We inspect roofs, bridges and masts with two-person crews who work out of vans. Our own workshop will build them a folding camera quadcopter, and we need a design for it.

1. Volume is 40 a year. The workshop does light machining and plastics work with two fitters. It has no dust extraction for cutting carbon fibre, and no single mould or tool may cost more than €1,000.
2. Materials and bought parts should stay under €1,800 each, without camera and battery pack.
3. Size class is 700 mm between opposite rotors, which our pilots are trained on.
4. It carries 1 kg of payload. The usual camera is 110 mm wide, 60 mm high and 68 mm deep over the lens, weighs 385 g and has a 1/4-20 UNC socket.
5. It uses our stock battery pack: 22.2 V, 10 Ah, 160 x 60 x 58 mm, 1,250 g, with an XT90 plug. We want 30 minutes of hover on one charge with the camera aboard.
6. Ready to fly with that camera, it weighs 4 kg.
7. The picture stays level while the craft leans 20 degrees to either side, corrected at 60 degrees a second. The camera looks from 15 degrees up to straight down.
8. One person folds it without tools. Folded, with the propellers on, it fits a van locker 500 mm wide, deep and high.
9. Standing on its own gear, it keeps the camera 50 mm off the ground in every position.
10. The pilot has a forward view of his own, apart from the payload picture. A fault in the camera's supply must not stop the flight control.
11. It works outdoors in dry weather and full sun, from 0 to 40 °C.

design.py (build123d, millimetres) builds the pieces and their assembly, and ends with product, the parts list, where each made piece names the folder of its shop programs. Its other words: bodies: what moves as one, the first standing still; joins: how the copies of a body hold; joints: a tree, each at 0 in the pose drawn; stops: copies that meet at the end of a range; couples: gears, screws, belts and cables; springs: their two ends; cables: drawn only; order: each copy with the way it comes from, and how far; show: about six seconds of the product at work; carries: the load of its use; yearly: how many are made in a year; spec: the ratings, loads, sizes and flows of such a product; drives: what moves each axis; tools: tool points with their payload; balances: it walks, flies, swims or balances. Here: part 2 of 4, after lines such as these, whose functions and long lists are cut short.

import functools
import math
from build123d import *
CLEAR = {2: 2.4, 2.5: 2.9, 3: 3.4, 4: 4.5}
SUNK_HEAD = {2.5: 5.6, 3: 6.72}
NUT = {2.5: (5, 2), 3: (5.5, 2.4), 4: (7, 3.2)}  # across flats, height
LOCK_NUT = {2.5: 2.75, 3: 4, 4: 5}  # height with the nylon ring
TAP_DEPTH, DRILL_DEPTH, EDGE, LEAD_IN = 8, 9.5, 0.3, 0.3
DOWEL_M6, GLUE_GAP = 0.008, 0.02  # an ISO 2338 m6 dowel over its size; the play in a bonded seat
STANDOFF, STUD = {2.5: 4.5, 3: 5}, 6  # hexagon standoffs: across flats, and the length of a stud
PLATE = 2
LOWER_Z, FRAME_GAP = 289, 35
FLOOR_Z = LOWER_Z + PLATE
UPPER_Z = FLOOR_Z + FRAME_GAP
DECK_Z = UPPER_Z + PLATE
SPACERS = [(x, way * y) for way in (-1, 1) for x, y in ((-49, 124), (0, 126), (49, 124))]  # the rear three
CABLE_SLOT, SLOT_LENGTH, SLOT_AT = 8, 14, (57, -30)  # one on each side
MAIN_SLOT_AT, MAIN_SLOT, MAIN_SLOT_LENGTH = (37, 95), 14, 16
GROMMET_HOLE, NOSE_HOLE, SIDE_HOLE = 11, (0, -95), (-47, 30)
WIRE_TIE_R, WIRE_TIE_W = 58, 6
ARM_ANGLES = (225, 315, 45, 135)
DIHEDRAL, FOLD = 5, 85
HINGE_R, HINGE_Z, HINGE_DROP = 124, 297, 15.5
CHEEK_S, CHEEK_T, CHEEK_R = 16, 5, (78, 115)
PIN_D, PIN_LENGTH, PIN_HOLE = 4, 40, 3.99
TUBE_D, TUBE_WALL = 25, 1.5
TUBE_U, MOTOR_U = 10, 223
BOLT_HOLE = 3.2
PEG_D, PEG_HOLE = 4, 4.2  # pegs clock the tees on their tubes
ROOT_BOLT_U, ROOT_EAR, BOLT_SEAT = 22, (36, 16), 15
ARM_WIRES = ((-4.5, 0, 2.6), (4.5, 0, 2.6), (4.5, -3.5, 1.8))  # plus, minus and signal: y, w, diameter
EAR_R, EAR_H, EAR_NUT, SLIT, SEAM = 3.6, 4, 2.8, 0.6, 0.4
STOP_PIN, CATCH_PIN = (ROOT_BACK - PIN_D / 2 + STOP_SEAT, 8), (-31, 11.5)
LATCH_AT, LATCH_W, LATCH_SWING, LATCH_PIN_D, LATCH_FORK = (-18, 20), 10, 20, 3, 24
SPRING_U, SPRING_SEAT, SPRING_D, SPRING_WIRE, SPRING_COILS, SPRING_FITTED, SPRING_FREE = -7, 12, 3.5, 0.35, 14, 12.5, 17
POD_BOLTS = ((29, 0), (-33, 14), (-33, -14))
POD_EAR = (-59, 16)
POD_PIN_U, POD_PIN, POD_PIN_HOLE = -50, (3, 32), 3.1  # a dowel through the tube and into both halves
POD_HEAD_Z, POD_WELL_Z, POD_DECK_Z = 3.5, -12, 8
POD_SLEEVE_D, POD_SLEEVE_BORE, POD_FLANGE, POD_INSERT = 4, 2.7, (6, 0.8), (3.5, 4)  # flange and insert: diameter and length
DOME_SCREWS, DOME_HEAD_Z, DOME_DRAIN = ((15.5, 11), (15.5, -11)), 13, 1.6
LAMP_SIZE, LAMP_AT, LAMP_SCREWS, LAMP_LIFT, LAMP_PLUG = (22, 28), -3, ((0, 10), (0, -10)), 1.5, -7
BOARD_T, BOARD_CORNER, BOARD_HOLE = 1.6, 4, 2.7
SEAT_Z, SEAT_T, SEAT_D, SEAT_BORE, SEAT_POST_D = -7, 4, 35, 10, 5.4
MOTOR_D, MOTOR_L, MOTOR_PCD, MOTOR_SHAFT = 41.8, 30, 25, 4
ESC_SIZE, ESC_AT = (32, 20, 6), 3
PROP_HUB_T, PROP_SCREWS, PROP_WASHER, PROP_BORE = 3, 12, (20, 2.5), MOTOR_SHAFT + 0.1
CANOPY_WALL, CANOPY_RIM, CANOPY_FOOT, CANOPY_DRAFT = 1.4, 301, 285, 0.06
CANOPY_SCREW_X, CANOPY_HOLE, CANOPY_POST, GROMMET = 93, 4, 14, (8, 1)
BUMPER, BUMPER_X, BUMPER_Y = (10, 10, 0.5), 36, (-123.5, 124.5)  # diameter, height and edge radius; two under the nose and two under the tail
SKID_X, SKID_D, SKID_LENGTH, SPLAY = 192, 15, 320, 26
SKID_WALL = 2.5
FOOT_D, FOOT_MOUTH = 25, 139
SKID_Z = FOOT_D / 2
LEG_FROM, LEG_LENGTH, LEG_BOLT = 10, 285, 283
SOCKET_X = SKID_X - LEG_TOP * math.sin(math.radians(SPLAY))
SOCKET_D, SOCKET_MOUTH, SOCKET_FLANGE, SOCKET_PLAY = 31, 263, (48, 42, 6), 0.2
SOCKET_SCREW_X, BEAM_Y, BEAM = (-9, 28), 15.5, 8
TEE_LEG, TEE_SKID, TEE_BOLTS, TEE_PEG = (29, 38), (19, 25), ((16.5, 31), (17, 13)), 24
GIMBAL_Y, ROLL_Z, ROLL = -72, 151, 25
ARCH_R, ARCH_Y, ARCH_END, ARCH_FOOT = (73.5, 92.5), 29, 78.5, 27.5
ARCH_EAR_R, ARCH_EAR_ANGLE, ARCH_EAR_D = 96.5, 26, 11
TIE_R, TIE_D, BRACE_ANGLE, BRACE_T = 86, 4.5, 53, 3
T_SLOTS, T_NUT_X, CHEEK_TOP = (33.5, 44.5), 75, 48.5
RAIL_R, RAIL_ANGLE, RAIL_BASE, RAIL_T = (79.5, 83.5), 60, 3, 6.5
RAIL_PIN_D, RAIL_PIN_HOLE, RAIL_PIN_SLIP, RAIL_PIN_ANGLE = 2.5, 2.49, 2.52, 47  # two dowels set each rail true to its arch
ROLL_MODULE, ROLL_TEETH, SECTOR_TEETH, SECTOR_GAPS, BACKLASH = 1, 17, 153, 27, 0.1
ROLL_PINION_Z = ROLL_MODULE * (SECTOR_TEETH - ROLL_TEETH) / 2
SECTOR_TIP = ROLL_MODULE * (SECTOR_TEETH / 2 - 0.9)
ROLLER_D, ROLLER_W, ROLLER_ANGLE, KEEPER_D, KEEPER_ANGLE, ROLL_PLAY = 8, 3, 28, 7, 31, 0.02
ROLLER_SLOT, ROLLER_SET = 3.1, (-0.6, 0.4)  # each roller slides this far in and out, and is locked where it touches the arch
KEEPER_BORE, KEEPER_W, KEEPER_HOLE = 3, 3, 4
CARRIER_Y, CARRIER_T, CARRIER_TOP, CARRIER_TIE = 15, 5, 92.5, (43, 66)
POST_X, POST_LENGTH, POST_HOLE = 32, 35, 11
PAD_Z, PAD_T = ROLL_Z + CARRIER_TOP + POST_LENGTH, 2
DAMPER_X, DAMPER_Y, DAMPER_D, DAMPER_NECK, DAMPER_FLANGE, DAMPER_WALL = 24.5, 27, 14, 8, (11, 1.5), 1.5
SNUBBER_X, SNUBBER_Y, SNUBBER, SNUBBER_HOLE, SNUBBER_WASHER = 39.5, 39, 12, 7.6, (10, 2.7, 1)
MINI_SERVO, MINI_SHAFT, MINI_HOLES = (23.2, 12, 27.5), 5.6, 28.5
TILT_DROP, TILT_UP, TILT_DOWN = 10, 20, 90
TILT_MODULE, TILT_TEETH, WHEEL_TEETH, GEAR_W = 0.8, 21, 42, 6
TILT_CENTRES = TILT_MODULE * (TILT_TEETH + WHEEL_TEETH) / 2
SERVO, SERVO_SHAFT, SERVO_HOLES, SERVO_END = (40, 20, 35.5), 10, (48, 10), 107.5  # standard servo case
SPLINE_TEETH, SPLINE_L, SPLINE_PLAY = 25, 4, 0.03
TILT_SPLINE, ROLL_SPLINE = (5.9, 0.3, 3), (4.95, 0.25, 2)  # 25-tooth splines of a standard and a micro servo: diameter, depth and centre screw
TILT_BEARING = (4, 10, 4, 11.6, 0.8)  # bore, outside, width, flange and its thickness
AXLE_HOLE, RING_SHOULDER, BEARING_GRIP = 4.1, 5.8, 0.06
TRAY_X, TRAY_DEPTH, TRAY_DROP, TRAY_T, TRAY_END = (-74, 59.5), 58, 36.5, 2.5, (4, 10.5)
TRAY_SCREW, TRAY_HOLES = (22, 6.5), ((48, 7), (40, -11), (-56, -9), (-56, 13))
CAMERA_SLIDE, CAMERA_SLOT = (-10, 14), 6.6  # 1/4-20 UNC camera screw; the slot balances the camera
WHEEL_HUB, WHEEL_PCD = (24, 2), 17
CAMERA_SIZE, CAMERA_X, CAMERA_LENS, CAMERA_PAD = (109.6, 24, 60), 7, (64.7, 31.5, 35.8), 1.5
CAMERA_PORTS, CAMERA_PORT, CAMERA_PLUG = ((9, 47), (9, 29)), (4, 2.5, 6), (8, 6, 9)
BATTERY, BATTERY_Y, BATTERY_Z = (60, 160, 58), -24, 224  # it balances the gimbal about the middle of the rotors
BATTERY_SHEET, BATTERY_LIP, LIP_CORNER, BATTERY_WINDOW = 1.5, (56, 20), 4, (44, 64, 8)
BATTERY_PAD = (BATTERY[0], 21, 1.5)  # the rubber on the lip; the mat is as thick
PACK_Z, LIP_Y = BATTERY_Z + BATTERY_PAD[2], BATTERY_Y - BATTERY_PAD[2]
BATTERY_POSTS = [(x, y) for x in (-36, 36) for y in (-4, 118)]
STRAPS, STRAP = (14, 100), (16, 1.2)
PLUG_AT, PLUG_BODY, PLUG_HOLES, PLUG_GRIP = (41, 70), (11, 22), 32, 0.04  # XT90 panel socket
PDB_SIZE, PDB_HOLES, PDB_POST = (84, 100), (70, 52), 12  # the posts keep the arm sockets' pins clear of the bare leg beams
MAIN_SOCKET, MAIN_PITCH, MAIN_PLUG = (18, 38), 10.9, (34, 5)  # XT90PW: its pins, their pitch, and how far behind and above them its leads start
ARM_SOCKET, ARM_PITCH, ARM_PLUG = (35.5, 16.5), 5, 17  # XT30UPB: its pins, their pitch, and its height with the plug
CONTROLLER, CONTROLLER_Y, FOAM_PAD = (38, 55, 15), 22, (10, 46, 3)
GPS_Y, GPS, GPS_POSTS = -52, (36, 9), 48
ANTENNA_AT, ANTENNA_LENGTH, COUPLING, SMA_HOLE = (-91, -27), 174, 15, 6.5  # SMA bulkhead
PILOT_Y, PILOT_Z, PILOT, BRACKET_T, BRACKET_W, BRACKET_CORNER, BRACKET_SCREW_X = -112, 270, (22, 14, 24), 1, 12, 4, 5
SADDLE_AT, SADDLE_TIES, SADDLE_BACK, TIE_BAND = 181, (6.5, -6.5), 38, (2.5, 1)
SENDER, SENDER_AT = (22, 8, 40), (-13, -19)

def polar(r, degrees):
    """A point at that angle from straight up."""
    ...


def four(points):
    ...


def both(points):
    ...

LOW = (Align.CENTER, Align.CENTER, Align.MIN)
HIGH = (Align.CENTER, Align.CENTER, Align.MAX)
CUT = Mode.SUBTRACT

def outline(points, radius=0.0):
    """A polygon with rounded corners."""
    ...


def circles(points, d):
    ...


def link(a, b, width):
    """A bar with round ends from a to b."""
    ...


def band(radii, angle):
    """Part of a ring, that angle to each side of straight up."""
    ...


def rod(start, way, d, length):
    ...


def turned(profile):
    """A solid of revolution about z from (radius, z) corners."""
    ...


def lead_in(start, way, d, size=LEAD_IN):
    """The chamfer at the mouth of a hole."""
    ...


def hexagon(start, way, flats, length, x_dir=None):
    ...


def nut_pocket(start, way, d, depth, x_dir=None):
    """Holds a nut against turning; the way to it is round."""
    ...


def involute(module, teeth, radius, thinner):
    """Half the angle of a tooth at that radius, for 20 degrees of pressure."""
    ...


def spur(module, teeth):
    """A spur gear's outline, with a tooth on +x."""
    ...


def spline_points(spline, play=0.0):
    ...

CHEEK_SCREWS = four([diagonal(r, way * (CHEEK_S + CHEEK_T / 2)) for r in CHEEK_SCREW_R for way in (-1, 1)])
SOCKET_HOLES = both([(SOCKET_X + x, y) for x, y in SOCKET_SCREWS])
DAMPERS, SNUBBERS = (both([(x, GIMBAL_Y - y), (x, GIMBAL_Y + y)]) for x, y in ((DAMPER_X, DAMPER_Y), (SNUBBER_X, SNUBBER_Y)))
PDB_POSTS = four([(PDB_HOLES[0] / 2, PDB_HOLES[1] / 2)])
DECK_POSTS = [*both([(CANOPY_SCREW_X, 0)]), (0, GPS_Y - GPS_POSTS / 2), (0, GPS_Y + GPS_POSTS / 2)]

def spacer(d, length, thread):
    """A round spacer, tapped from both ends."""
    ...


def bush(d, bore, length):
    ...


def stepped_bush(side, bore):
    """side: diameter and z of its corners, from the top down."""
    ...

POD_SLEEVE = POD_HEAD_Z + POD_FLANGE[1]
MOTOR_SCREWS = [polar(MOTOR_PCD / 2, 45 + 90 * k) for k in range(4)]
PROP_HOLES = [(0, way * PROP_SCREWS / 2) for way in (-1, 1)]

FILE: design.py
def make_tee_half():
    """Lies on its seam; the skid runs along x and the leg along y. One side takes screw heads, the other nuts."""
    (leg_d, high), (skid_d, half), r = TEE_LEG, TEE_SKID, TUBE_D / 2
    with BuildPart() as part:
        add(Plane.ZX * turned([(0, -4), (9, -4), (leg_d / 2, 6), (leg_d / 2, high - 3), (leg_d / 2 + 1.2, high - 2), (leg_d / 2 + 1.2, high - 0.6), (leg_d / 2 + 0.6, high), (0, high)]))
        rim = [(skid_d / 2, half - 3), (skid_d / 2 + 1, half - 2), (skid_d / 2 + 1, half - 0.5), (skid_d / 2 + 0.5, half), (0, half)]
        add(Plane.YZ * turned([*((x, -z) for x, z in rim[::-1]), *rim]))
        with BuildSketch():
            add([link((x, y), (x * 0.8, y), 2 * EAR_R) for x, y in both(TEE_BOLTS)])
        extrude(amount=EAR_H + 0.5)
        with BuildSketch(), Locations((0, high / 2)):
            Rectangle(leg_d + 6, high - 8)
        extrude(amount=1.8)
        with Locations((0, 0, SEAM / 2)):
            Box(100, 100, 40, align=HIGH, mode=CUT)
        add(Plane.ZX * turned([(0, LEG_FROM), (r, LEG_FROM), (r, high - 0.6), (r + 0.6, high), (0, high)]), mode=CUT)
        add(rod((-half, 0, 0), (1, 0, 0), SKID_D, 2 * half), mode=CUT)
        add([rod((0, TEE_PEG, r - TUBE_WALL), (0, 0, 1), PEG_D, TUBE_WALL + 1), rod((0, 0, SKID_D / 2 - SKID_WALL), (0, 0, 1), PEG_D, SKID_WALL + 1)])
        for x, y in TEE_BOLTS:
            add([rod((way * x, y, 0), (0, 0, 1), CLEAR[2.5], 20) for way in (-1, 1)], mode=CUT)
            add([rod((x, y, EAR_H), (0, 0, 1), 5.2, 20), *nut_pocket((-x, y, EAR_NUT), (0, 0, 1), 2.5, 20, (0, 1, 0))], mode=CUT)
    return part.part


FOOT_BORE = SKID_LENGTH / 2 - FOOT_MOUTH


def make_foot():
    """Stands on its mouth. The bore is drawn a little into the skid that it grips."""
    r, bore = FOOT_D / 2, SKID_D / 2 - 0.15
    with BuildPart() as part:
        with BuildSketch(Plane.XZ):
            with BuildLine():
                Polyline((0, 31), (0, FOOT_BORE), (bore, FOOT_BORE), (bore, 0.8), (bore + 0.8, 0), (10, 0))
                ThreePointArc((10, 0), (11.2, 1.6), (10.2, 3.5))
                ThreePointArc((10.2, 3.5), (11.9, 8.6), (r, 14))
                ThreePointArc((r, 14), (11, 21.5), (6.8, 28))
                ThreePointArc((6.8, 28), (3.7, 30.2), (0, 31))
            make_face()
        revolve(axis=Axis.Z)
    return part.part


# ---------------------------------------------------------------- gimbal

ROLLER_R = ARCH_R[0] - ROLLER_D / 2 - ROLL_PLAY
ROLLERS = both([polar(ROLLER_R, ROLLER_ANGLE)])
ROLLER_SLOTS = [[polar(ROLLER_R + out, way * ROLLER_ANGLE) for out in ROLLER_SET] for way in (-1, 1)]
KEEPERS = both([polar(RAIL_R[1] + KEEPER_D / 2 + ROLL_PLAY, KEEPER_ANGLE)])
ARCH_EARS = both([polar(ARCH_EAR_R, ARCH_EAR_ANGLE)])
RAIL_LUGS, RAIL_PINS = (both([polar(TIE_R, angle)]) for angle in (BRACE_ANGLE, RAIL_PIN_ANGLE))
MINI_SCREWS = [(MINI_SHAFT + way * MINI_HOLES / 2, ROLL_PINION_Z) for way in (-1, 1)]
POST_Y = CARRIER_Y + CARRIER_T / 2
POST_SEATS = [(way * POST_X, CARRIER_TOP, CARRIER_T / 2) for way in (-1, 1)]
ROLLER_Y = ARCH_Y - 0.75
KEEPER_Y = ARCH_Y - RAIL_T
KEEPER_PIN = [(KEEPER_BORE - GLUE_GAP, KEEPER_Y + KEEPER_W - CARRIER_Y), (KEEPER_HOLE - GLUE_GAP, KEEPER_Y - CARRIER_Y)]  # diameter, height
ROLLER_BUSH, ROLLER_BUSH_BORE = ROLLER_Y - CARRIER_Y - CARRIER_T, 3.1
ROLLER_BUSH_SIDE = [(4.4, ROLLER_BUSH), (4.4, 2), (7, 2), (7, 0)]  # diameter, z
BEARING_X = ARCH_END - TILT_BEARING[4]
BEARING_SEAT = (0, -TILT_DROP), TILT_BEARING[1] - BEARING_GRIP
WHEEL_X = TRAY_X[1] + PLATE
TILT_COLLAR = BEARING_X + TRAY_X[0] - PLATE
WHEEL_SPACER = BEARING_X - WHEEL_X - WHEEL_HUB[1] - GEAR_W
WHEEL_SPACER_SIDE = [(RING_SHOULDER, WHEEL_SPACER), (RING_SHOULDER, WHEEL_SPACER - 1), (9, WHEEL_SPACER - 1), (9, 0)]  # diameter, z
TRAY_SCREWS = both([(TRAY_SCREW[0], TRAY_SCREW[1] - TRAY_DROP)])
WHEEL_SCREWS = [polar(WHEEL_PCD / 2, 120 * k) for k in range(3)]
SERVO_AT = TILT_CENTRES, SERVO_SHAFT - TILT_DROP
SERVO_SCREWS = [(SERVO_AT[0] + x, SERVO_AT[1] + y) for x, y in four([(SERVO_HOLES[1] / 2, SERVO_HOLES[0] / 2)])]
CHEEK_HOLES = both([(ARCH_Y + PLATE / 2, z) for z in T_SLOTS])


def make_damper_pad():
    """Hangs on two dampers, and carries two posts. The snubbers hang free through it: their washers stop the gimbal in a knock, and keep it if a damper tears."""
    ends = lambda x, y: [(x - POST_X, way * y) for way in (-1, 1)]
    half = [(-15, 35), (-4, 35), (3, 46), (14.5, 46), (14.5, 31), (7, 14)]
    with BuildPart() as part:
        with BuildSketch():
            add(outline([*half, *((x, -y) for x, y in half[::-1])], 4))
            with Locations((-4, 0)):
                SlotCenterToCenter(12, 9, rotation=90, mode=CUT)
            for x, y, d in ((POST_X, POST_Y, CLEAR[3]), (DAMPER_X, DAMPER_Y, DAMPER_NECK), (SNUBBER_X, SNUBBER_Y, SNUBBER_HOLE)):
                add(circles(ends(x, y), d), mode=CUT)
        extrude(amount=PAD_T)
    return part.part


def make_keeper_pin():
    """The keeper bearing is bonded onto its small end, against the shoulder."""
    (seat, length), (d, shoulder) = KEEPER_PIN
    with BuildPart() as part:
        add(turned([(0, 0), (d / 2, 0), (d / 2, shoulder), (seat / 2, shoulder), (seat / 2, length - EDGE), (seat / 2 - EDGE, length), (0, length)]))
    return part.part


def carrier(bottom):
    """A yoke for the rollers. Its two horns carry the posts, and stop the middle tie at the ends of the roll."""
    stop = polar(TIE_R, ROLL + 1)
    with BuildSketch() as sketch:
        half = [(36, 59), (47.5, 62), (50, 75), (37, CARRIER_TOP)]
        add(outline([*half, *((-x, y) for x, y in half[::-1])], 3))
        with BuildLine():
            ThreePointArc((-stop[0], stop[1]), (0, TIE_R), stop)
        add(SlotArc(sketch.pending_edges[0], TIE_D + 1, mode=Mode.PRIVATE), mode=CUT)
        sketch.pending_edges.clear()
        with Locations((0, TIE_R - 6.5)):
            RectangleRounded(2 * POST_X - 8, 30, 2, align=(Align.CENTER, Align.MIN), mode=CUT)
        add(outline([(-31, 50), (31, 50), (25, bottom), (-25, bottom)], 3), mode=CUT)
        add(circles(ROLLERS, 10))
        add([link(*ends, ROLLER_SLOT) for ends in ROLLER_SLOTS], mode=CUT)
        add(circles(KEEPERS, KEEPER_HOLE) + circles(both([CARRIER_TIE]), CLEAR[2.5]), mode=CUT)
    with BuildPart() as part:
        extrude(sketch.sketch, CARRIER_T)
        add([rod(seat, (0, -1, 0), 3, POST_HOLE) for seat in POST_SEATS], mode=CUT)
        add([lead_in(seat, (0, -1, 0), 3) for seat in POST_SEATS], mode=CUT)
        add([lead_in((x, y, CARRIER_T), (0, 0, -1), KEEPER_HOLE) for x, y in KEEPERS], mode=CUT)
    return part.part


def make_front_carrier():
    return carrier(68.5)


def make_rear_carrier():
    with BuildPart() as part:
        add(carrier(63.5))
        with BuildSketch():
            top = ROLL_PINION_Z + MINI_SERVO[1] / 2 + 0.6
            with Locations((MINI_SHAFT, top)):
                RectangleRounded(MINI_SERVO[0] + 0.6, 30, 1.6, align=(Align.CENTER, Align.MAX))
            add(circles(MINI_SCREWS, 2))
        extrude(amount=CARRIER_T, mode=CUT)
    return part.part


def make_arch_tie():
    return spacer(TIE_D, 2 * (ARCH_Y - RAIL_BASE), 2.5)


def make_roller_bush():
    """Its foot bridges the carrier's slot."""
    return stepped_bush(ROLLER_BUSH_SIDE, ROLLER_BUSH_BORE)


def make_arch():
    flats, slot, relief = NUT[2.5][0], NUT[2.5][1] + 0.7, 1.1
    with BuildPart() as part:
        with BuildSketch() as sketch:
            add(band(ARCH_R, 80))
            with Locations((0, ARCH_FOOT)):
                Rectangle(2 * ARCH_END, 100, align=(Align.CENTER, Align.MIN), mode=Mode.INTERSECT)
            add(circles(ARCH_EARS, ARCH_EAR_D))
            fillet([v for v in sketch.vertices() if v.Y > ARCH_R[0] and abs(math.hypot(v.X, v.Y) - ARCH_R[1]) < 0.01], 2)
            add(circles([*ARCH_EARS, *RAIL_LUGS, (0, TIE_R)], CLEAR[2.5]) + circles(RAIL_PINS, RAIL_PIN_SLIP), mode=CUT)
            for way in (-1, 1):
                for z in T_SLOTS:
                    add(link((way * (T_NUT_X - 2.6), z), (way * 90, z), 2.6), mode=CUT)
                    with Locations((way * (T_NUT_X - slot / 2), z)):
                        RectangleRounded(slot, flats + 0.1, relief / 2, mode=CUT)
                    x, reach = way * (T_NUT_X - relief / 2), flats / 2 + 0.05
                    add(link((x, z - reach), (x, z + reach), relief), mode=CUT)  # corner reliefs
        extrude(amount=PLATE)
    return part.part


def make_brace():
    length = math.dist(ARCH_EARS[0], RAIL_LUGS[0])
    with BuildPart() as part:
        with BuildSketch() as sketch:
            add([link((0, 0), (length, 0), 4.5), *circles([(0, 0), (length, 0)], 7.5)])
            fillet([v for v in sketch.vertices() if abs(abs(v.Y) - 2.25) < 0.01], 3)
            add(circles([(0, 0), (length, 0)], CLEAR[2.5]), mode=CUT)
        extrude(amount=BRACE_T)
    return part.part


def rail_base(inner):
    with BuildSketch() as sketch:
        add([band((inner, RAIL_R[1]), RAIL_ANGLE), *circles([(0, TIE_R)], 7), *(link(pin, lug, 7) for pin, lug in zip(RAIL_PINS, RAIL_LUGS))])
        fillet([v for v in sketch.vertices() if abs(math.hypot(v.X, v.Y) - RAIL_R[1]) < 0.01 and v.Y > polar(RAIL_R[1], RAIL_ANGLE - 1)[1]], 1.6)
        add(circles(RAIL_LUGS, 2.5) + circles(RAIL_PINS, RAIL_PIN_HOLE) + circles([(0, TIE_R)], CLEAR[2.5]), mode=CUT)
    return sketch.face()


def make_roll_rail():
    with BuildPart() as part:
        extrude(rail_base(RAIL_R[0]), RAIL_BASE)
        extrude(band(RAIL_R, RAIL_ANGLE), RAIL_T)
    return part.part


def sector_gaps():
    """The gaps of the inner teeth, with one straight up; their roots are round for the cutter."""
    pitch = ROLL_MODULE * SECTOR_TEETH / 2
    inner, outer = pitch - 1.2 * ROLL_MODULE, pitch + 0.85 * ROLL_MODULE
    foot, top = (polar(r, involute(ROLL_MODULE, SECTOR_TEETH, r, -BACKLASH)) for r in (inner, outer))
    middle = polar(pitch, involute(ROLL_MODULE, SECTOR_TEETH, pitch, -BACKLASH))
    left = [(-x, y) for x, y in (foot, middle, top)]
    gap = Face(Wire([Edge.make_three_point_arc(foot, middle, top), Edge.make_three_point_arc(top, (0, pitch + 1.22 * ROLL_MODULE), left[2]),
                     Edge.make_three_point_arc(*left[::-1]), Edge.make_line(left[0], foot)]))
    return [gap.rotate(Axis.Z, 360 * (k - SECTOR_GAPS // 2) / SECTOR_TEETH) for k in range(SECTOR_GAPS)]


def make_roll_sector():
    with BuildPart() as part:
        with BuildSketch():
            add(rail_base(SECTOR_TIP))
            add(sector_gaps(), mode=CUT)
        extrude(amount=RAIL_BASE)
        extrude(band(RAIL_R, RAIL_ANGLE), RAIL_T)
    return part.part


ROLL_PINION, TILT_PINION = (3, 4.6), (GEAR_W, 2.3)  # face width, hub length
PINION_HUB, PINION_LIFT, PINION_RECESS = 10, 0.2, 2
PINION_BORES = {2: (2.2, 4.5), 3: (BOLT_HOLE, 6.5)}  # for the shank and the head of the centre screw
SPLINE_SEAT = SPLINE_L - PINION_LIFT


def pinion(module, teeth, width, hub, spline):
    """Stands on its hub, which goes onto the servo's spline."""
    bore, recess = PINION_BORES[spline[2]]
    with BuildPart() as part:
        Cylinder(PINION_HUB / 2, hub, align=LOW)
        with BuildSketch(Plane.XY.offset(hub)):
            add(spur(module, teeth))
        extrude(amount=width)
        extrude(outline(spline_points(spline, SPLINE_PLAY)), SPLINE_SEAT, mode=CUT)
        Hole(bore / 2)
        add(rod((0, 0, hub + width), (0, 0, -1), recess, PINION_RECESS), mode=CUT)
    return part.part


def make_roll_pinion():
    return pinion(ROLL_MODULE, ROLL_TEETH, *ROLL_PINION, ROLL_SPLINE)


def make_tilt_pinion():
    return pinion(TILT_MODULE, TILT_TEETH, *TILT_PINION, TILT_SPLINE)


def make_tilt_wheel():
    with BuildPart() as part:
        Cylinder(WHEEL_HUB[0] / 2, WHEEL_HUB[1], align=LOW)
        with BuildSketch(Plane.XY.offset(WHEEL_HUB[1])):
            add(spur(TILT_MODULE, WHEEL_TEETH))
        extrude(amount=GEAR_W)
        Hole(AXLE_HOLE / 2)
        with Locations(WHEEL_SCREWS):
            Hole(1.25)
    return part.part


def gimbal_cheek(corners, *cuts):
    with BuildPart() as part:
        with BuildSketch():
            add(outline([(-34, 26), (-34, CHEEK_TOP), (34, CHEEK_TOP), *corners, (-9, -TILT_DROP - 13), (-14, -TILT_DROP)], 4))
            add(circles(CHEEK_HOLES, CLEAR[2.5]) + circles(BEARING_SEAT[:1], BEARING_SEAT[1]), mode=CUT)
            add(cuts, mode=CUT)
        extrude(amount=PLATE)
        add(lead_in(BEARING_SEAT[0], (0, 0, 1), BEARING_SEAT[1]), mode=CUT)
    return part.part


def make_idler_cheek():
    return gimbal_cheek([(34, 26), (14, -TILT_DROP), (9, -TILT_DROP - 13)], outline([(-27, 32), (27, 32), (0, -2)], 4))


def make_servo_cheek():
    (y, z), half = SERVO_AT, (SERVO[1] / 2 + 0.2, SERVO[0] / 2 + 0.2)
    window = outline([(y + i * half[0], z + j * half[1]) for i, j in ((-1, -1), (1, -1), (1, 1), (-1, 1))], 1.6)
    return gimbal_cheek([(39.5, 28), (39.5, -28.5), (12, -28.5)], window, *circles(SERVO_SCREWS, CLEAR[3]), outline([(-22, 40.5), (10, 40.5), (8, 6), (-6, 6), (-22, 28)], 4))


def make_tray_side():
    with BuildPart() as part:
        with BuildSketch():
            half = TRAY_DEPTH / 2
            add(outline([(-half, -TRAY_DROP), (half, -TRAY_DROP), (half, -24), (11, 9), (5, 13), (-5, 13), (-11, 9), (-half, -24)], 2))
            add(circles(TRAY_SCREWS + WHEEL_SCREWS, CLEAR[2.5]) + circles([(0, 0)], AXLE_HOLE), mode=CUT)
            add(outline([(-15, -24), (15, -24), (8, -12), (-8, -12)], 3), mode=CUT)
        extrude(amount=PLATE)
    return part.part


def make_camera_tray():
    (left, right), (end, high) = TRAY_X, TRAY_END
    with BuildPart() as part:
        with BuildSketch(Plane.XZ):
            add(outline([(left, 0), (right, 0), (right, high), (right - end, high), (right - end, TRAY_T), (left + end, TRAY_T), (left + end, high), (left, high)]))
        extrude(amount=TRAY_DEPTH / 2, both=True)
        with BuildSketch():
            add(circles(TRAY_HOLES, GROMMET_HOLE))
            add(link(*((CAMERA_X, y) for y in CAMERA_SLIDE), CAMERA_SLOT))
            add(link((-36, 4), (-22, 4), 22))
        extrude(amount=TRAY_T, mode=CUT)
        add([rod((x, y, TRAY_SCREW[1]), (1, 0, 0), 2.5, end) for x in (left, right - end) for y, _ in TRAY_SCREWS], mode=CUT)
    return part.part


def make_camera_pad():
    with BuildPart() as part:
        with BuildSketch():
            with Locations((-8, sum(CAMERA_SLIDE) / 2)):
                RectangleRounded(62, 38, 8)
            add(link(*((0, y) for y in CAMERA_SLIDE), CAMERA_SLOT), mode=CUT)
        extrude(amount=CAMERA_PAD)
    return part.part


def make_tilt_collar():
    return bush(RING_SHOULDER, AXLE_HOLE, TILT_COLLAR)


def make_wheel_spacer():
    return stepped_bush(WHEEL_SPACER_SIDE, AXLE_HOLE)


def servo_case(size, shaft, flange_z, flange, holes, d):
    """Its top is at z = 0 and its shaft at the origin; the case runs toward +x."""
    length, width, high = size
    with BuildPart() as part:
        with BuildSketch(), Locations((shaft, 0)):
            RectangleRounded(length, width, 1.8)
        extrude(amount=-high)
        chamfer(part.faces().sort_by(Axis.Z)[0].edges(), 0.8)
        with BuildSketch(Plane.XY.offset(2.5 - high)), Locations((shaft, 0)):
            RectangleRounded(length + 2, width + 2, 1.8)
            RectangleRounded(length - 0.8, width - 0.8, 1.4, mode=CUT)
        extrude(amount=0.5, mode=CUT)  # the seam of its lid
        with BuildSketch(Plane.XY.offset(-flange_z)), Locations((shaft, 0)):
            RectangleRounded(flange[0], width - 1, 1.5)
            with Locations(holes):
                Circle(d / 2, mode=CUT)
        extrude(amount=-flange[1])
        Cylinder(3.55, 6, align=HIGH, mode=CUT)
    return part.part


SERVO_FLANGE_Z, SERVO_FLANGE_T = ARCH_END + PLATE - SERVO_END + SERVO[2], 2.5
MINI_FLANGE_Z, MINI_FLANGE_T = CARRIER_T + 0.5, 2


def make_tilt_servo():
    return servo_case(SERVO, SERVO_SHAFT, SERVO_FLANGE_Z, (54, SERVO_FLANGE_T), four([(SERVO_HOLES[0] / 2, SERVO_HOLES[1] / 2)]), CLEAR[3])


def make_roll_servo():
    return servo_case(MINI_SERVO, MINI_SHAFT, MINI_FLANGE_Z, (33, MINI_FLANGE_T), both([(MINI_HOLES / 2, 0)]), CLEAR[2])


def servo_shaft(spline):
    with BuildPart() as part:
        with Locations((0, 0, PINION_LIFT - 0.1)):
            Cylinder(3.5, 6.05, align=HIGH)
        extrude(outline(spline_points(spline)), SPLINE_L)
        add(rod((0, 0, SPLINE_L), (0, 0, -1), spline[2], 7), mode=CUT)
    return part.part


def make_roller():
    """A flanged ball bearing, 3 x 8 x 3."""
    with BuildPart() as part:
        add(turned([(1.5, 0), (2.2, 0), (2.2, 0.2), (3.4, 0.2), (3.4, 0), (4.6, 0), (4.6, 0.6), (ROLLER_D / 2, 0.6), (ROLLER_D / 2, ROLLER_W), (3.4, ROLLER_W),
                    (3.4, ROLLER_W - 0.2), (2.2, ROLLER_W - 0.2), (2.2, ROLLER_W), (1.5, ROLLER_W)]))
    return part.part


def make_keeper():
    return bush(KEEPER_D, KEEPER_BORE, KEEPER_W)


def make_tilt_inner_ring():
    return bush(5.9, TILT_BEARING[0], TILT_BEARING[2])


def make_tilt_outer_ring():
    _, d, width, flange, thick = TILT_BEARING
    with BuildPart() as part:
        add(turned([(3, 0.3), (4.2, 0.3), (4.2, 0), (flange / 2, 0), (flange / 2, thick), (d / 2, thick), (d / 2, width), (4.2, width), (4.2, width - 0.3), (3, width - 0.3)]))
    return part.part


def make_damper():
    """A hollow silicone ball with a neck at each end, as it hangs under the lower plate; the pad's underside is z = 0.
    Four carry the gimbal with its rated payload clear of the snubbers, and keep the rotors' shaking from the camera."""
    (flange, thick), neck, bore = DAMPER_FLANGE, DAMPER_NECK / 2, DAMPER_NECK / 2 - DAMPER_WALL
    low, high, top = PAD_T, LOWER_Z - PAD_Z, FLOOR_Z - PAD_Z
    rim, middle = flange / 2, (low + high) / 2
    with BuildPart() as part:
        with BuildSketch(Plane.XZ):
            with BuildLine():
                outside = ThreePointArc((rim, low), (DAMPER_D / 2, middle), (rim, high))
                inside = ThreePointArc((bore, high - 1), (DAMPER_D / 2 - DAMPER_WALL, middle), (bore, low + 1))
                Polyline(outside @ 1, (neck, high), (neck, top), (rim, top), (rim, top + thick), (bore, top + thick), inside @ 0)
                Polyline(inside @ 1, (bore, -thick), (rim, -thick), (rim, 0), (neck, 0), (neck, low), outside @ 0)
            make_face()
        revolve(axis=Axis.Z)
    return part.part


def make_camera():
    """Stands on its tripod socket, under the lens's axis."""
    (width, depth, high), (lens, axis, from_right) = CAMERA_SIZE, CAMERA_LENS
    left, front = from_right - width, -10
    with BuildPart() as part:
        with BuildSketch(), Locations((from_right - width / 2, front + depth / 2)):
            RectangleRounded(width, depth, 4)
        extrude(amount=high)
        fillet(part.faces().sort_by(Axis.Z)[-1].edges(), 2)
        with BuildPart() as grip:
            with BuildSketch(), Locations((left + 14.5, front + 2)):
                RectangleRounded(28, 24, 9)
            extrude(amount=high - 3)
            fillet(grip.faces().sort_by(Axis.Z)[-1].edges(), 5)
        with Locations((left + 20, front - 1, high - 4)):
            Cylinder(6.5, 3.5, align=LOW)
            Cylinder(4, 5.5, align=LOW)
        with Locations((0, front + 11, high)):
            Box(30, 18, 1.2)
        with Locations((from_right - width / 2, front + depth, 28)):
            Box(78, 5, 48)
        with Locations((left - 1, 2, high - 14), (from_right + 1, 2, high - 12)):
            Box(5, 3, 8)
        r = lens / 2
        barrel = [(0, 0), (30.5, 0), (30.5, 7), (29.5, 7), (29.5, 9), (r - 1.2, 9), (r - 1.2, 21), (r, 22), (r, 25), (r - 0.6, 25), (r - 0.6, 25.8), (r, 25.8), (r, 33), (r - 1.2, 35),
                  (28.5, 35), (28.5, 34), (27.5, 34), (27.5, 36.5), (22.5, 36.5), (22.5, 40), (21.5, 41), (0, 41)]
        face = Plane((0, front, axis), x_dir=(1, 0, 0), z_dir=(0, -1, 0))
        add(face * turned(barrel))
        with BuildSketch(face.offset(41)), Locations((0, 12.5), (0, -12.5)):
            RectangleRounded(22, 9, 2)
        extrude(amount=-2.5, mode=CUT)
        add(rod((-36, front, 48), (0, 1, 0), 3, 0.8), mode=CUT)  # focus lamp
        with Locations((from_right + 3.5, 1, 27)):
            Box(9, 2, 40)  # the open door of its ports
        with Locations([(from_right, y, z) for y, z in CAMERA_PORTS]):
            Box(*CAMERA_PORT, align=(Align.MAX, Align.CENTER, Align.CENTER), mode=CUT)
        add(rod((0, 0, 0), (0, 0, 1), 6.35, 6), mode=CUT)  # 1/4-20 UNC tripod socket
    return part.part


def make_camera_plug():
    with BuildPart() as part:
        Box(*CAMERA_PLUG, align=(Align.MIN, Align.CENTER, Align.CENTER))
        fillet(part.edges().filter_by(Axis.X), 1.5)
        Box(CAMERA_PORT[0], CAMERA_PORT[1] + PLUG_GRIP, CAMERA_PORT[2], align=(Align.MAX, Align.CENTER, Align.CENTER))
    return part.part


def make_camera_screw():
    with BuildPart() as part:
        add(turned([(0, -8.5), (2.7, -8.5), (3.175, -8), (3.175, 0), (6.5, 0), (6.5, 1.8), (5.8, 2.5), (0, 2.5)]))
        add(hexagon((0, 0, 2.5), (0, 0, -1), 4, 2), mode=CUT)
    return part.part


# ---------------------------------------------------------------- battery, avionics and antennas

def block(size, radius=1.5):
    with BuildPart() as part:
        with BuildSketch():
            RectangleRounded(size[0], size[1], radius)
        extrude(amount=size[2])
    return part.part


PLUG_SCREWS = [(PLUG_AT[0], PLUG_AT[1] + way * PLUG_HOLES / 2) for way in (-1, 1)]
STRAP_X, BATTERY_TRAY_BACK = (BATTERY[0] + STRAP[1]) / 2, BATTERY_POSTS[-1][1] + 6


def battery_tray_plan():
    """The flat part, from where the lip's bend begins."""
    half, front = BATTERY_LIP[0] / 2, LIP_Y + BATTERY_SHEET
    side, (x, y), back = BATTERY_POSTS[-1][0] + 6, PLUG_AT, BATTERY_TRAY_BACK
    with BuildSketch() as sketch:
        ear = [(side, y - 27), (x + 10, y - 19), (x + 10, y + 19), (side, y + 27)]
        add(outline([(half, front), (half, front + 4), (side, front + 14), *ear, (side, back), (-side, back), (-side, front + 14), (-half, front + 4), (-half, front)]))
        fillet([v for v in sketch.vertices() if v.Y > front + 1], 4)
        add(circles(BATTERY_POSTS + PLUG_SCREWS, CLEAR[2.5]), mode=CUT)
        add([link((x, y - STRAP[0] / 2), (x, y + STRAP[0] / 2), 3.2) for x, y in both([(STRAP_X + 1, y) for y in STRAPS])], mode=CUT)
        with Locations(PLUG_AT):
            RectangleRounded(PLUG_BODY[0] + 0.4, PLUG_BODY[1] + 0.4, 2, mode=CUT)
        with Locations((0, sum(STRAPS) / 2)):
            RectangleRounded(*BATTERY_WINDOW, mode=CUT)
    return sketch.face()


def make_battery_tray():
    """The battery slides in from behind until it meets the lip, which keeps it 12 clear of the gimbal."""
    t, (width, high) = BATTERY_SHEET, BATTERY_LIP
    with BuildPart() as part:
        with BuildSketch(Plane.YZ), Locations((LIP_Y + t, 2 * t)):
            Circle(2 * t)
            Circle(t, mode=CUT)
            Rectangle(2 * t, 2 * t, align=(Align.MAX, Align.MAX), mode=Mode.INTERSECT)
            with Locations((-t, 0)):
                Rectangle(t, high - t, align=(Align.MAX, Align.MIN))
        extrude(amount=width / 2, both=True)
        fillet(part.edges().filter_by(Axis.Y).group_by(Axis.Z)[-1], LIP_CORNER)
        extrude(battery_tray_plan(), t)
    return part.part


def make_battery():
    with BuildPart() as part:
        Box(*BATTERY, align=(Align.CENTER, Align.MIN, Align.MIN))
        fillet(part.edges().filter_by(Axis.Y), 3)
    return part.part


def make_battery_pad():
    """Keeps the battery off the lip, whose edges it overlaps."""
    return block(BATTERY_PAD)


def make_battery_mat():
    """Keeps the battery off the tray, and grips it."""
    with BuildPart() as part:
        with BuildSketch():
            with Locations((0, BATTERY_Y)):
                RectangleRounded(BATTERY[0], BATTERY_TRAY_BACK + 2 - BATTERY_Y, 1.5, align=(Align.CENTER, Align.MIN))
            with Locations((0, sum(STRAPS) / 2)):
                RectangleRounded(*BATTERY_WINDOW, mode=CUT)
        extrude(amount=BATTERY_PAD[2])
    return part.part


def make_strap():
    high = BATTERY_SHEET + BATTERY_PAD[2] + BATTERY[2]
    with BuildPart() as part:
        with BuildSketch(Plane.XZ), Locations((0, high / 2 - BATTERY_SHEET)):
            RectangleRounded(BATTERY[0] + 2 * STRAP[1], high + 2 * STRAP[1], STRAP[1])
            Rectangle(BATTERY[0], high, mode=CUT)
        extrude(amount=STRAP[0] / 2, both=True)
    return part.part

def make_battery_socket():
    with BuildPart() as part:
        add(Pos(0, 0, -10) * block((*PLUG_BODY, 22), 2))
        with BuildSketch():
            RectangleRounded(PLUG_BODY[0], PLUG_HOLES + 8, 3)
            add(circles([(0, way * PLUG_HOLES / 2) for way in (-1, 1)], 2.5), mode=CUT)
        extrude(amount=3.5)
        add(Pos(0, 0, -10) * block((PLUG_BODY[0] - 2, PLUG_BODY[1] - 2, 9)), mode=CUT)
    return part.part


def make_battery_plug():
    with BuildPart() as part:
        add([Pos(0, 0, -12) * block((*PLUG_BODY, 12), 2), block((PLUG_BODY[0] - 2 + PLUG_GRIP, PLUG_BODY[1] - 2 + PLUG_GRIP, 8.5))])
    return part.part


# The pins of the power board's heavy sockets, plus and then minus
MAIN_PINS = [(MAIN_SOCKET[0] + way * MAIN_PITCH / 2, MAIN_SOCKET[1]) for way in (1, -1)]
ARM_PINS = [[(i * ARM_SOCKET[0] + way * j * ARM_PITCH / 2, j * ARM_SOCKET[1]) for way in (1, -1)] for i, j in ((-1, -1), (1, -1), (1, 1), (-1, 1))]


def make_power_board():
    with BuildPart() as part:
        with BuildSketch():
            RectangleRounded(*PDB_SIZE, BOARD_CORNER)
            add(circles(PDB_POSTS, BOARD_HOLE) + circles(MAIN_PINS, 3.8) + circles(sum(ARM_PINS, []), 1.8), mode=CUT)
        extrude(amount=BOARD_T)
    return part.part


def make_foam_pad():
    return block(FOAM_PAD)


def make_flight_controller():
    with BuildPart() as part:
        add(block(CONTROLLER, 3))
        chamfer(part.faces().sort_by(Axis.Z)[-1].edges(), 1)
        with Locations((0, 0, CONTROLLER[2])), GridLocations(22, 11, 2, 4):
            Box(9, 4, 4, align=HIGH, mode=CUT)
    return part.part


def make_gps_shelf():
    with BuildPart() as part:
        with BuildSketch():
            SlotCenterToCenter(GPS_POSTS, 16, rotation=90)
            add(circles([(0, way * GPS_POSTS / 2) for way in (-1, 1)], CLEAR[2.5]), mode=CUT)
        extrude(amount=PLATE)
    return part.part


def make_gps():
    with BuildPart() as part:
        Cylinder(GPS[0] / 2, GPS[1], align=LOW)
        fillet(part.faces().sort_by(Axis.Z)[-1].edges(), 3)
    return part.part


def make_arming_switch():
    with BuildPart() as part:
        add(block((13, 14, 8), 1))
        add([rod((-6.5, 0, 4), (-1, 0, 0), 7, 1.5), rod((-8, 0, 4), (-1, 0, 0), 5.5, 3)])
    return part.part


def make_usb_port():
    with BuildPart() as part:
        add(block((14, 16, 5), 1))
        with BuildSketch(Plane.YZ.offset(-7)), Locations((0, 2.7)):
            RectangleRounded(9, 3.6, 1.2)
            RectangleRounded(7.6, 2.2, 0.7, mode=CUT)
        extrude(amount=-3)
    return part.part


def make_antenna_jack():
    """SMA bulkhead jack: its shoulder lies on the plate at z = 0."""
    with BuildPart() as part:
        add([hexagon((0, 0, 0), (0, 0, 1), 8, 2), rod((0, 0, 2), (0, 0, 1), 4.5, 6), rod((0, 0, 0), (0, 0, -1), 6.35, 11)])
    return part.part


def make_antenna_nut():
    with BuildPart() as part:
        add(hexagon((0, 0, 0), (0, 0, 1), 8, 2))
        Hole(6.35 / 2)
    return part.part


def make_antenna_coupling():
    with BuildPart() as part:
        Cylinder(6.2, COUPLING, align=HIGH)
        Hole(6.35 / 2, 5)
    return part.part


def make_antenna():
    with BuildPart() as part:
        seam = [(5.7, -32), (5.3, -32), (5.3, -32.6), (5.7, -32.6)]
        add(turned([(0, 0), (6.4, 0), (6.4, -13), (5.7, -14), *seam, (5.7, -92), (5.2, -112), (2.9, -139), (2.6, 1.5 - ANTENNA_LENGTH), (1.5, -ANTENNA_LENGTH), (0, -ANTENNA_LENGTH)]))
        add([rod((0, way * 5, -22), (0, way, 0), 3, 2) for way in (-1, 1)], mode=CUT)  # the rivet of its knuckle
    return part.part


BRACKET_DROP = LOWER_Z - PILOT_Z


def make_pilot_bracket():
    """Hangs from the lower plate at z = 0."""
    half = PILOT[0] / 2
    with BuildPart() as part:
        with BuildSketch(Plane.XZ) as sketch:
            Rectangle(2 * (half + BRACKET_T), BRACKET_DROP + BRACKET_W / 2, align=(Align.CENTER, Align.MAX))
            fillet(sketch.vertices().group_by(Axis.Y)[-1], 2 * BRACKET_T)
            with Locations((0, -BRACKET_T)):
                RectangleRounded(2 * half, 60, BRACKET_T, align=(Align.CENTER, Align.MAX), mode=CUT)
        extrude(amount=BRACKET_W / 2, both=True)
        fillet(part.edges().filter_by(Axis.X).group_by(Axis.Z)[0], BRACKET_CORNER)
        with Locations(both([(BRACKET_SCREW_X, 0)])):
            Hole(CLEAR[2.5] / 2)
        add(rod((-20, 0, -BRACKET_DROP), (1, 0, 0), CLEAR[2], 40), mode=CUT)
    return part.part


def make_pilot_camera():
    width, depth, high = PILOT
    with BuildPart() as part:
        Box(width, depth, high)
        fillet(part.edges().filter_by(Axis.Y), 3)
        lens = [(0, 0), (10, 0), (10, 4), (8.5, 4), (8.5, 7), (6, 7), (6, 11), (7, 11), (7, 16), (5, 16), (4, 14.5), (0, 15.5)]
        add(Plane.XZ.offset(depth / 2) * turned(lens))
        with BuildSketch(Plane.XZ.offset(depth / 2 + 4)), PolarLocations(10, 24):
            Rectangle(1.6, 1)
        extrude(amount=-3, mode=CUT)  # the notches of its lock ring
        add([rod((way * width / 2, 0, 0), (-way, 0, 0), 2, 5) for way in (-1, 1)], mode=CUT)
    return part.part


SADDLE_FOOT = (7, 15.5)  # width, and its back from the leg's axis


def make_sender_saddle():
    """Stands behind the leg, whose axis is z, and keeps the transmitter out of the gimbal's way."""
    (width, back), (x, z) = SADDLE_FOOT, SENDER_AT
    with BuildPart() as part:
        with Locations((0, TUBE_D / 2 - 0.25, 0)):
            Box(width, SADDLE_BACK - TUBE_D / 2 + 0.25, 22, align=(Align.CENTER, Align.MIN, Align.CENTER))
        with BuildSketch(Plane.XZ.offset(-SADDLE_BACK)):
            add(outline([(width / 2, 11), (width / 2, z - 12), (x - 10, z - 12), (x - 10, z + 16), (-width / 2 - 3, 11)], 2))
        extrude(amount=2)
        Cylinder(TUBE_D / 2, 40, mode=CUT)
        with Locations([(0, back, at) for at in SADDLE_TIES]):
            Box(width, 2.5, TIE_BAND[0] + 1, align=(Align.CENTER, Align.MIN, Align.CENTER), mode=CUT)
    return part.part


def make_pilot_saddle():
    """The same for the left leg, with the pilot camera's transmitter."""
    with BuildPart() as part:
        add(mirror(make_sender_saddle(), Plane.YZ, mode=Mode.PRIVATE))
    return part.part


def cable_tie(r, foot=None):
    """Drawn shut round a tube, and over a saddle's foot if there is one."""
    wide, thick = TIE_BAND
    with BuildSketch() as inside:
        Circle(r)
        if foot:
            corner = math.degrees(math.atan2(foot[0] / 2, foot[1]) + math.acos(r / math.hypot(foot[0] / 2, foot[1])))
            add(outline([polar(r, -corner), polar(r, corner), (foot[0] / 2, foot[1]), (-foot[0] / 2, foot[1])]))
    with BuildPart() as part:
        with BuildSketch():
            offset(inside.face(), thick)
            with Locations((r + 2, 0)):
                Rectangle(3.6, 4.5)
            add(inside.face(), mode=CUT)
        extrude(amount=wide / 2, both=True)
    return part.part


def make_wire_tie():
    """Drawn shut through the upper plate, whose top is z = 0, and round an arm's two power wires."""
    (wide, thick), wire = TIE_BAND, ARM_WIRES[0][2]
    with BuildPart() as part:
        with BuildSketch(Plane.YZ):
            with Locations((0, (wire - PLATE) / 2)):
                RectangleRounded(WIRE_TIE_W + 2 * thick, PLATE + wire + 2 * thick, thick)
                Rectangle(WIRE_TIE_W, PLATE + wire, mode=CUT)
            with Locations((0, wire)):
                Rectangle(4.5, 3.6, align=(Align.CENTER, Align.MIN))
        extrude(amount=wide / 2, both=True)
    return part.part


def make_sender():
    """The video transmitter, with its antenna socket below."""
    width, thick, length = SENDER
    with BuildPart() as part:
        Box(width, thick, length)
        fillet(part.edges().filter_by(Axis.Y), 2)
        add(rod((0, 0, -length / 2), (0, 0, -1), 6.35, 6))
    return part.part


def make_video_antenna():
    """Screws on along z, and is bent at its knuckle to hang straight down."""
    with BuildPart() as part:
        Cylinder(4, 14, align=HIGH)
        with Locations((0, 0, -14)):
            Sphere(4.8)
        add(Pos(0, 0, -14) * Rot(0, SPLAY - 3, 0) * turned([(0, 0), (4.3, 0), (4.3, -46), (3.6, -48), (3.3, -104), (2.2, -106), (0, -106)]))
        Hole(6.35 / 2, 5)
    return part.part


# ---------------------------------------------------------------- standard parts

def screw(standard, d, length):
    r, tip = d / 2, 0.12 * d
    shank = [(0, -length), (r - tip, -length), (r, tip - length)]
    if standard == "ISO7380":
        head, high = {2.5: (2.35, 1.4), 3: (2.85, 1.65), 4: (3.8, 2.2)}[d]
        profile = [(r, 0), (head, 0), (head, 0.15 * high), (0.91 * head, 0.4 * high), (0.7 * head, 0.77 * high), (0.42 * head, high), (0, high)]
    elif standard == "ISO10642":
        head, high = SUNK_HEAD[d] / 2, 0
        profile = [(r, r - head), (head, 0), (0, 0)]
    elif standard == "ISO4762":
        head, high = {2: 1.9, 2.5: 2.25, 3: 2.75}[d], d
        profile = [(r, 0), (head, 0), (head, 0.9 * d), (head - 0.1 * d, d), (0, d)]
    else:
        shank, high = [(0, -length), (0.2, -length), (r, 0.8 * d - length)], 1.8
        profile = [(r, 0), (2.1, 0), (2.1, 1), (1.4, high), (0, high)]
    with BuildPart() as part:
        add(turned(shank + profile))
        add(hexagon((0, 0, high), (0, 0, -1), d * (0.78 if standard == "ISO4762" else 0.6), 0.4 * d), mode=CUT)
    return part.part


def nut(d, locking=False):
    flats, height = NUT[d]
    with BuildPart() as part:
        add(hexagon((0, 0, 0), (0, 0, 1), flats, height, (1, 0, 0)))
        if locking:
            Cylinder(0.47 * flats, LOCK_NUT[d], align=LOW)
        Hole(d / 2)
    return part.part


# Thread, length, and whether it has a stud below
STANDOFFS = {"Frame spacer": (2.5, FRAME_GAP), "Deck post": (2.5, CANOPY_POST), "Battery post": (2.5, LOWER_Z - BATTERY_Z), "Board post": (2.5, PDB_POST),
             "Snubber": (2.5, SNUBBER), "Carrier tie": (2.5, 2 * CARRIER_Y), "Gimbal post": (3, POST_LENGTH, True)}


def standoff_threads(d, length, stud=False):
    """The top and the bottom of each tapped hole; a short standoff is tapped through."""
    if length < 2 * DRILL_DEPTH:
        return [(length, 0)]
    return [(length, length - TAP_DEPTH)] + ([] if stud else [(TAP_DEPTH, 0)])


def standoff(d, length, stud=False):
    with BuildPart() as part:
        add(hexagon((0, 0, 0), (0, 0, 1), STANDOFF[d], length, (1, 0, 0)))
        add([rod((0, 0, low), (0, 0, 1), d, high - low) for high, low in standoff_threads(d, length, stud)], mode=CUT)
        if stud:
            Cylinder(d / 2, STUD, align=HIGH)
    return part.part


def heat_insert(d):
    with BuildPart() as part:
        Cylinder(POD_INSERT[0] / 2, POD_INSERT[1], align=HIGH)
        Hole(d / 2)
    return part.part


def knurled_pin(d, length):
    """Its knurl is drawn as far as it has cut into the plastic."""
    with BuildPart() as part:
        add(dowel(d, length))
        with BuildSketch(Plane.XY.offset(0.5)):
            add(outline([polar(d / 2 + (-0.1 if k % 2 else 0.045), 15 * k) for k in range(24)]))
        extrude(amount=6)
    return part.part


def dowel(d, length):
    with BuildPart() as part:
        Cylinder(d / 2, length, align=LOW)
        chamfer(part.edges().filter_by(GeomType.CIRCLE), d / 10)
    return part.part


# ---------------------------------------------------------------- where everything sits

UP, DOWN = Location(), Rot(180, 0, 0)
TO_X, TO_Y, FROM_Y = Rot(0, 90, 0), Rot(-90, 0, 0), Rot(90, 0, 0)
HINGES = [Rot(0, 0, angle) * Pos(HINGE_R, 0, HINGE_Z) for angle in ARM_ANGLES]
ARMS = [hinge * Rot(0, -DIHEDRAL, 0) * Pos(0, 0, HINGE_DROP) for hinge in HINGES]
PODS = [arm * Pos(MOTOR_U, 0, 0) for arm in ARMS]
MOTORS = [pod * Pos(0, 0, SEAT_Z) for pod in PODS]
SIDES = [Location(), Rot(0, 0, 180)]
LEGS = [side * Pos(SKID_X, 0, SKID_Z) * Rot(0, -SPLAY, 0) for side in SIDES]
TEES = [leg * side * Plane.YZ.location for leg in LEGS for side in SIDES]
GIMBAL = Pos(0, GIMBAL_Y, ROLL_Z)
ENDS = [GIMBAL * side * FROM_Y for side in SIDES]  # front and rear, each with z pointing out
FLANKS = [GIMBAL * side * Plane.YZ.location for side in SIDES]  # right and left, each with z pointing out
TILT = GIMBAL * Pos(0, 0, -TILT_DROP)
TRAY = TILT * Pos(0, 0, -TRAY_DROP)
CAMERA = TRAY * Pos(CAMERA_X, 0, TRAY_T + CAMERA_PAD)
ROLL_SERVO = ENDS[1] * Pos(0, ROLL_PINION_Z, CARRIER_Y + MINI_FLANGE_Z)
TILT_SERVO = FLANKS[0] * Pos(TILT_CENTRES, -TILT_DROP, SERVO_END - SERVO[2]) * DOWN * Rot(0, 0, -90)
SADDLE = LEGS[0] * Pos(0, 0, SADDLE_AT)
SENDER_PLACE = SADDLE * Pos(SENDER_AT[0], SADDLE_BACK + SENDER[1] / 2, SENDER_AT[1])
PILOT_SADDLE = LEGS[1] * SIDES[1] * Pos(0, 0, SADDLE_AT)  # turned, so that it too stands behind its leg
PILOT_SENDER = PILOT_SADDLE * Pos(-SENDER_AT[0], SADDLE_BACK + SENDER[1] / 2, SENDER_AT[1]) * SIDES[1]
PDB_Z = FLOOR_Z + PDB_POST
SHELF_Z = DECK_Z + CANOPY_POST
TRAY_Z = BATTERY_Z - BATTERY_SHEET


def each(frames, *places):
    return [frame * place for frame in frames for place in places]


def at(points, z, turn=UP):
    return [Pos(x, y, z) * turn for x, y in points]


def along(a, b):
    return Pos(*a) * Rot(0, 0, math.degrees(math.atan2(b[1] - a[1], b[0] - a[0])))


ROOT_EARS, POD_EARS = ([(x, way * y) for way in (-1, 1)] for x, y in (ROOT_EAR, POD_EAR))
PLACES = {
    "Lower plate": [Pos(0, 0, LOWER_Z)],
    "Upper plate": [Pos(0, 0, UPPER_Z)],
    "Cord grip": [Pos(x, y, FLOOR_Z) * side for (x, y), side in zip(both([SLOT_AT]), SIDES[::-1])],
    "Lead grommet": [Pos(*MAIN_SLOT_AT, LOWER_Z) * Rot(0, 0, 90)],
    "Floor grommet": at([NOSE_HOLE, SIDE_HOLE], LOWER_Z),
    "Leg beam": at([(0, -BEAM_Y), (0, BEAM_Y)], FLOOR_Z + BEAM / 2),
    "Wire tie": each(HINGES, Pos(WIRE_TIE_R - HINGE_R, 0, DECK_Z - HINGE_Z)),
    "Frame spacer": at(SPACERS, FLOOR_Z),
    "Lower screw": at(SPACERS + CHEEK_SCREWS, LOWER_Z, DOWN),
    "Upper screw": at(SPACERS + CHEEK_SCREWS, DECK_Z),
    "Deck post": at(DECK_POSTS, DECK_Z),
    "Deck screw": at(DECK_POSTS, UPPER_Z, DOWN),
    "Canopy": [Location()],
    "Canopy bumper": at(both([(BUMPER_X, y) for y in BUMPER_Y]), DECK_Z),
    "Canopy washer": [Pos(x, y, z) for z in (SHELF_Z, SHELF_Z + GROMMET[1] + CANOPY_WALL) for x, y in DECK_POSTS[:2]],
    "Canopy screw": at(DECK_POSTS[:2], SHELF_Z + 2 * GROMMET[1] + CANOPY_WALL),
    "Hinge cheek left": each(HINGES, Pos(0, -CHEEK_S, 0) * FROM_Y),
    "Hinge cheek right": each(HINGES, Pos(0, CHEEK_S, 0) * FROM_Y),
    "Pivot sleeve": each(HINGES, Pos(0, -CHEEK_S, 0) * TO_Y),
    "Pivot screw": each(HINGES, *(side * Pos(0, CHEEK_S + CHEEK_T, 0) * TO_Y for side in SIDES)),
    "Thrust washer": each(HINGES, *(side * Pos(0, CHEEK_S, 0) * FROM_Y for side in SIDES)),
    "Stop pin": each(ARMS, Pos(STOP_PIN[0], -PIN_LENGTH / 2, STOP_PIN[1]) * TO_Y),
    "Catch pin": each(ARMS, Pos(CATCH_PIN[0], -PIN_LENGTH / 2, CATCH_PIN[1]) * TO_Y),
    "Arm root": ARMS,
    "Wire grip": each(ARMS, Pos(TUBE_U, 0, 0) * Plane.YZ.location),
    "Latch": each(ARMS, Pos(LATCH_AT[0], 0, LATCH_AT[1]) * FROM_Y),
    "Latch pin": each(ARMS, Pos(LATCH_AT[0], -LATCH_FORK / 2, LATCH_AT[1]) * TO_Y),
    "Latch spring": each(ARMS, Pos(SPRING_U, 0, SPRING_SEAT)),
    "Arm tube": each(ARMS, Pos(TUBE_U, 0, 0) * TO_X),
    "Root bolt": each(ARMS, Pos(ROOT_BOLT_U, 0, BOLT_SEAT)),
    "Root nut": each(ARMS, Pos(ROOT_BOLT_U, 0, -BOLT_SEAT) * DOWN),
    "Collar screw": each(ARMS, *at(ROOT_EARS, EAR_H), *(Pos(MOTOR_U, 0, 0) * p for p in at(POD_EARS, EAR_H))),
    "Collar nut": each(ARMS, *at(ROOT_EARS, -EAR_NUT, DOWN), *(Pos(MOTOR_U, 0, 0) * p for p in at(POD_EARS, -EAR_NUT, DOWN))),
    "Pod top": PODS,
    "Pod bottom": each(PODS, DOWN),
    "Pod pin": each(PODS, Pos(POD_PIN_U, 0, -POD_PIN[1] / 2)),
    "Pod sleeve": each(PODS, *at(POD_BOLTS, POD_SLEEVE, DOWN)),
    "Pod screw": each(PODS, *at(POD_BOLTS, POD_SLEEVE)),
    "Pod insert": each(PODS, *at(POD_BOLTS, SEAT_Z)),
    "Dome": PODS,
    "Dome screw": each(PODS, *at(DOME_SCREWS, DOME_HEAD_Z)),
    "Lamp board": each(PODS, Pos(LAMP_AT, 0, POD_DECK_Z + LAMP_LIFT)),
    "Lamp screw": each(PODS, *(Pos(LAMP_AT, 0, 0) * p for p in at(LAMP_SCREWS, POD_DECK_Z + LAMP_LIFT + BOARD_T))),
    "Speed controller": each(MOTORS, Pos(ESC_AT, 0, SEAT_T)),
    "Motor seat": MOTORS,
    "Motor screw": each(MOTORS, *at(MOTOR_SCREWS, SEAT_T)),
    "Motor base": MOTORS,
    "Motor stator": MOTORS,
    "Motor bearing": each(MOTORS, Pos(0, 0, -5), Pos(0, 0, -22)),
    "Motor bell": MOTORS,
    "Motor cap": MOTORS,
    "Propeller ccw": each(MOTORS[::2], Pos(0, 0, -MOTOR_L)),
    "Propeller cw": each(MOTORS[1::2], Pos(0, 0, -MOTOR_L)),
    "Propeller washer": each(MOTORS, Pos(0, 0, -MOTOR_L - PROP_HUB_T) * DOWN),
    "Propeller screw": each(MOTORS, *at(PROP_HOLES, -MOTOR_L - PROP_HUB_T - PROP_WASHER[1], DOWN)),
    "Leg socket": each(SIDES, Pos(SOCKET_X, 0, LOWER_Z)),
    "Socket screw": at(SOCKET_HOLES, LOWER_Z - SOCKET_FLANGE[2], DOWN),
    "Leg tube": each(LEGS, Pos(0, 0, LEG_FROM)),
    "Leg bolt": each(LEGS, Pos(0, -BOLT_SEAT, LEG_BOLT) * FROM_Y),
    "Leg nut": each(LEGS, Pos(0, BOLT_SEAT, LEG_BOLT) * TO_Y),
    "Tee half": TEES,
    "Tee screw": each(TEES, *at(TEE_BOLTS, EAR_H)),
    "Tee nut": each(TEES, *at([(-x, y) for x, y in TEE_BOLTS], EAR_NUT, Rot(0, 0, 90))),
    "Skid tube": each(LEGS, Pos(0, -SKID_LENGTH / 2, 0) * TO_Y),
    "Foot": each(LEGS, *(side * Pos(0, FOOT_MOUTH, 0) * TO_Y for side in SIDES)),
    "Hanger screw": at(SNUBBERS, FLOOR_Z),
    "Snubber": at(SNUBBERS, LOWER_Z - SNUBBER),
    "Snubber washer": at(SNUBBERS, LOWER_Z - SNUBBER, DOWN),
    "Snubber screw": at(SNUBBERS, LOWER_Z - SNUBBER - SNUBBER_WASHER[2], DOWN),
    "Damper": at(DAMPERS, PAD_Z),
    "Damper pad": [Pos(0, GIMBAL_Y, PAD_Z) * side * Pos(POST_X, 0, 0) for side in SIDES],
    "Post screw": each([Pos(0, GIMBAL_Y, 0)], *at(four([(POST_X, POST_Y)]), PAD_Z + PAD_T)),
    "Gimbal post": each(ENDS, *(Pos(way * POST_X, CARRIER_TOP, POST_Y) * TO_Y for way in (-1, 1))),
    "Front carrier": [ENDS[0] * Pos(0, 0, CARRIER_Y)],
    "Rear carrier": [ENDS[1] * Pos(0, 0, CARRIER_Y)],
    "Carrier tie": each(ENDS[:1], *at(both([CARRIER_TIE]), -CARRIER_Y)),
    "Carrier screw": each(ENDS, *at(both([CARRIER_TIE]), CARRIER_Y + CARRIER_T)),
    "Roller bush": each(ENDS, *at(ROLLERS, CARRIER_Y + CARRIER_T)),
    "Roller": each(ENDS, *at(ROLLERS, ROLLER_Y)),
    "Roller screw": each(ENDS, *at(ROLLERS, ROLLER_Y + ROLLER_W)),
    "Roller nut": each(ENDS, *at(ROLLERS, CARRIER_Y, DOWN)),
    "Keeper pin": each(ENDS, *at(KEEPERS, CARRIER_Y)),
    "Keeper": each(ENDS, *at(KEEPERS, KEEPER_Y)),
    "Roll servo": [ROLL_SERVO],
    "Roll servo screw": each(ENDS[1:], *at(MINI_SCREWS, CARRIER_Y - MINI_FLANGE_T, DOWN)),
    "Roll shaft": [ROLL_SERVO * Rot(0, 0, 90)],
    "Roll pinion": [ROLL_SERVO * Rot(0, 0, 90) * Pos(0, 0, PINION_LIFT)],
    "Arch": each(ENDS, Pos(0, 0, ARCH_Y)),
    "Roll rail": [ENDS[0] * Pos(0, 0, ARCH_Y) * Rot(0, 180, 0)],
    "Roll sector": [ENDS[1] * Pos(0, 0, ARCH_Y) * Rot(0, 180, 0)],
    "Rail pin": each(ENDS, *at(RAIL_PINS, ARCH_Y - RAIL_BASE)),
    "Arch tie": [ENDS[0] * Pos(0, TIE_R, RAIL_BASE - ARCH_Y)],
    "Tie screw": each(ENDS, Pos(0, TIE_R, ARCH_Y + PLATE)),
    "Brace": each(ENDS, *(Pos(0, 0, ARCH_Y + PLATE) * along(a, b) for a, b in zip(ARCH_EARS, RAIL_LUGS))),
    "Rail screw": each(ENDS, *at(RAIL_LUGS, ARCH_Y + PLATE + BRACE_T)),
    "Brace screw": each(ENDS, *at(ARCH_EARS, ARCH_Y + PLATE + BRACE_T)),
    "Brace nut": each(ENDS, *at(ARCH_EARS, ARCH_Y, DOWN)),
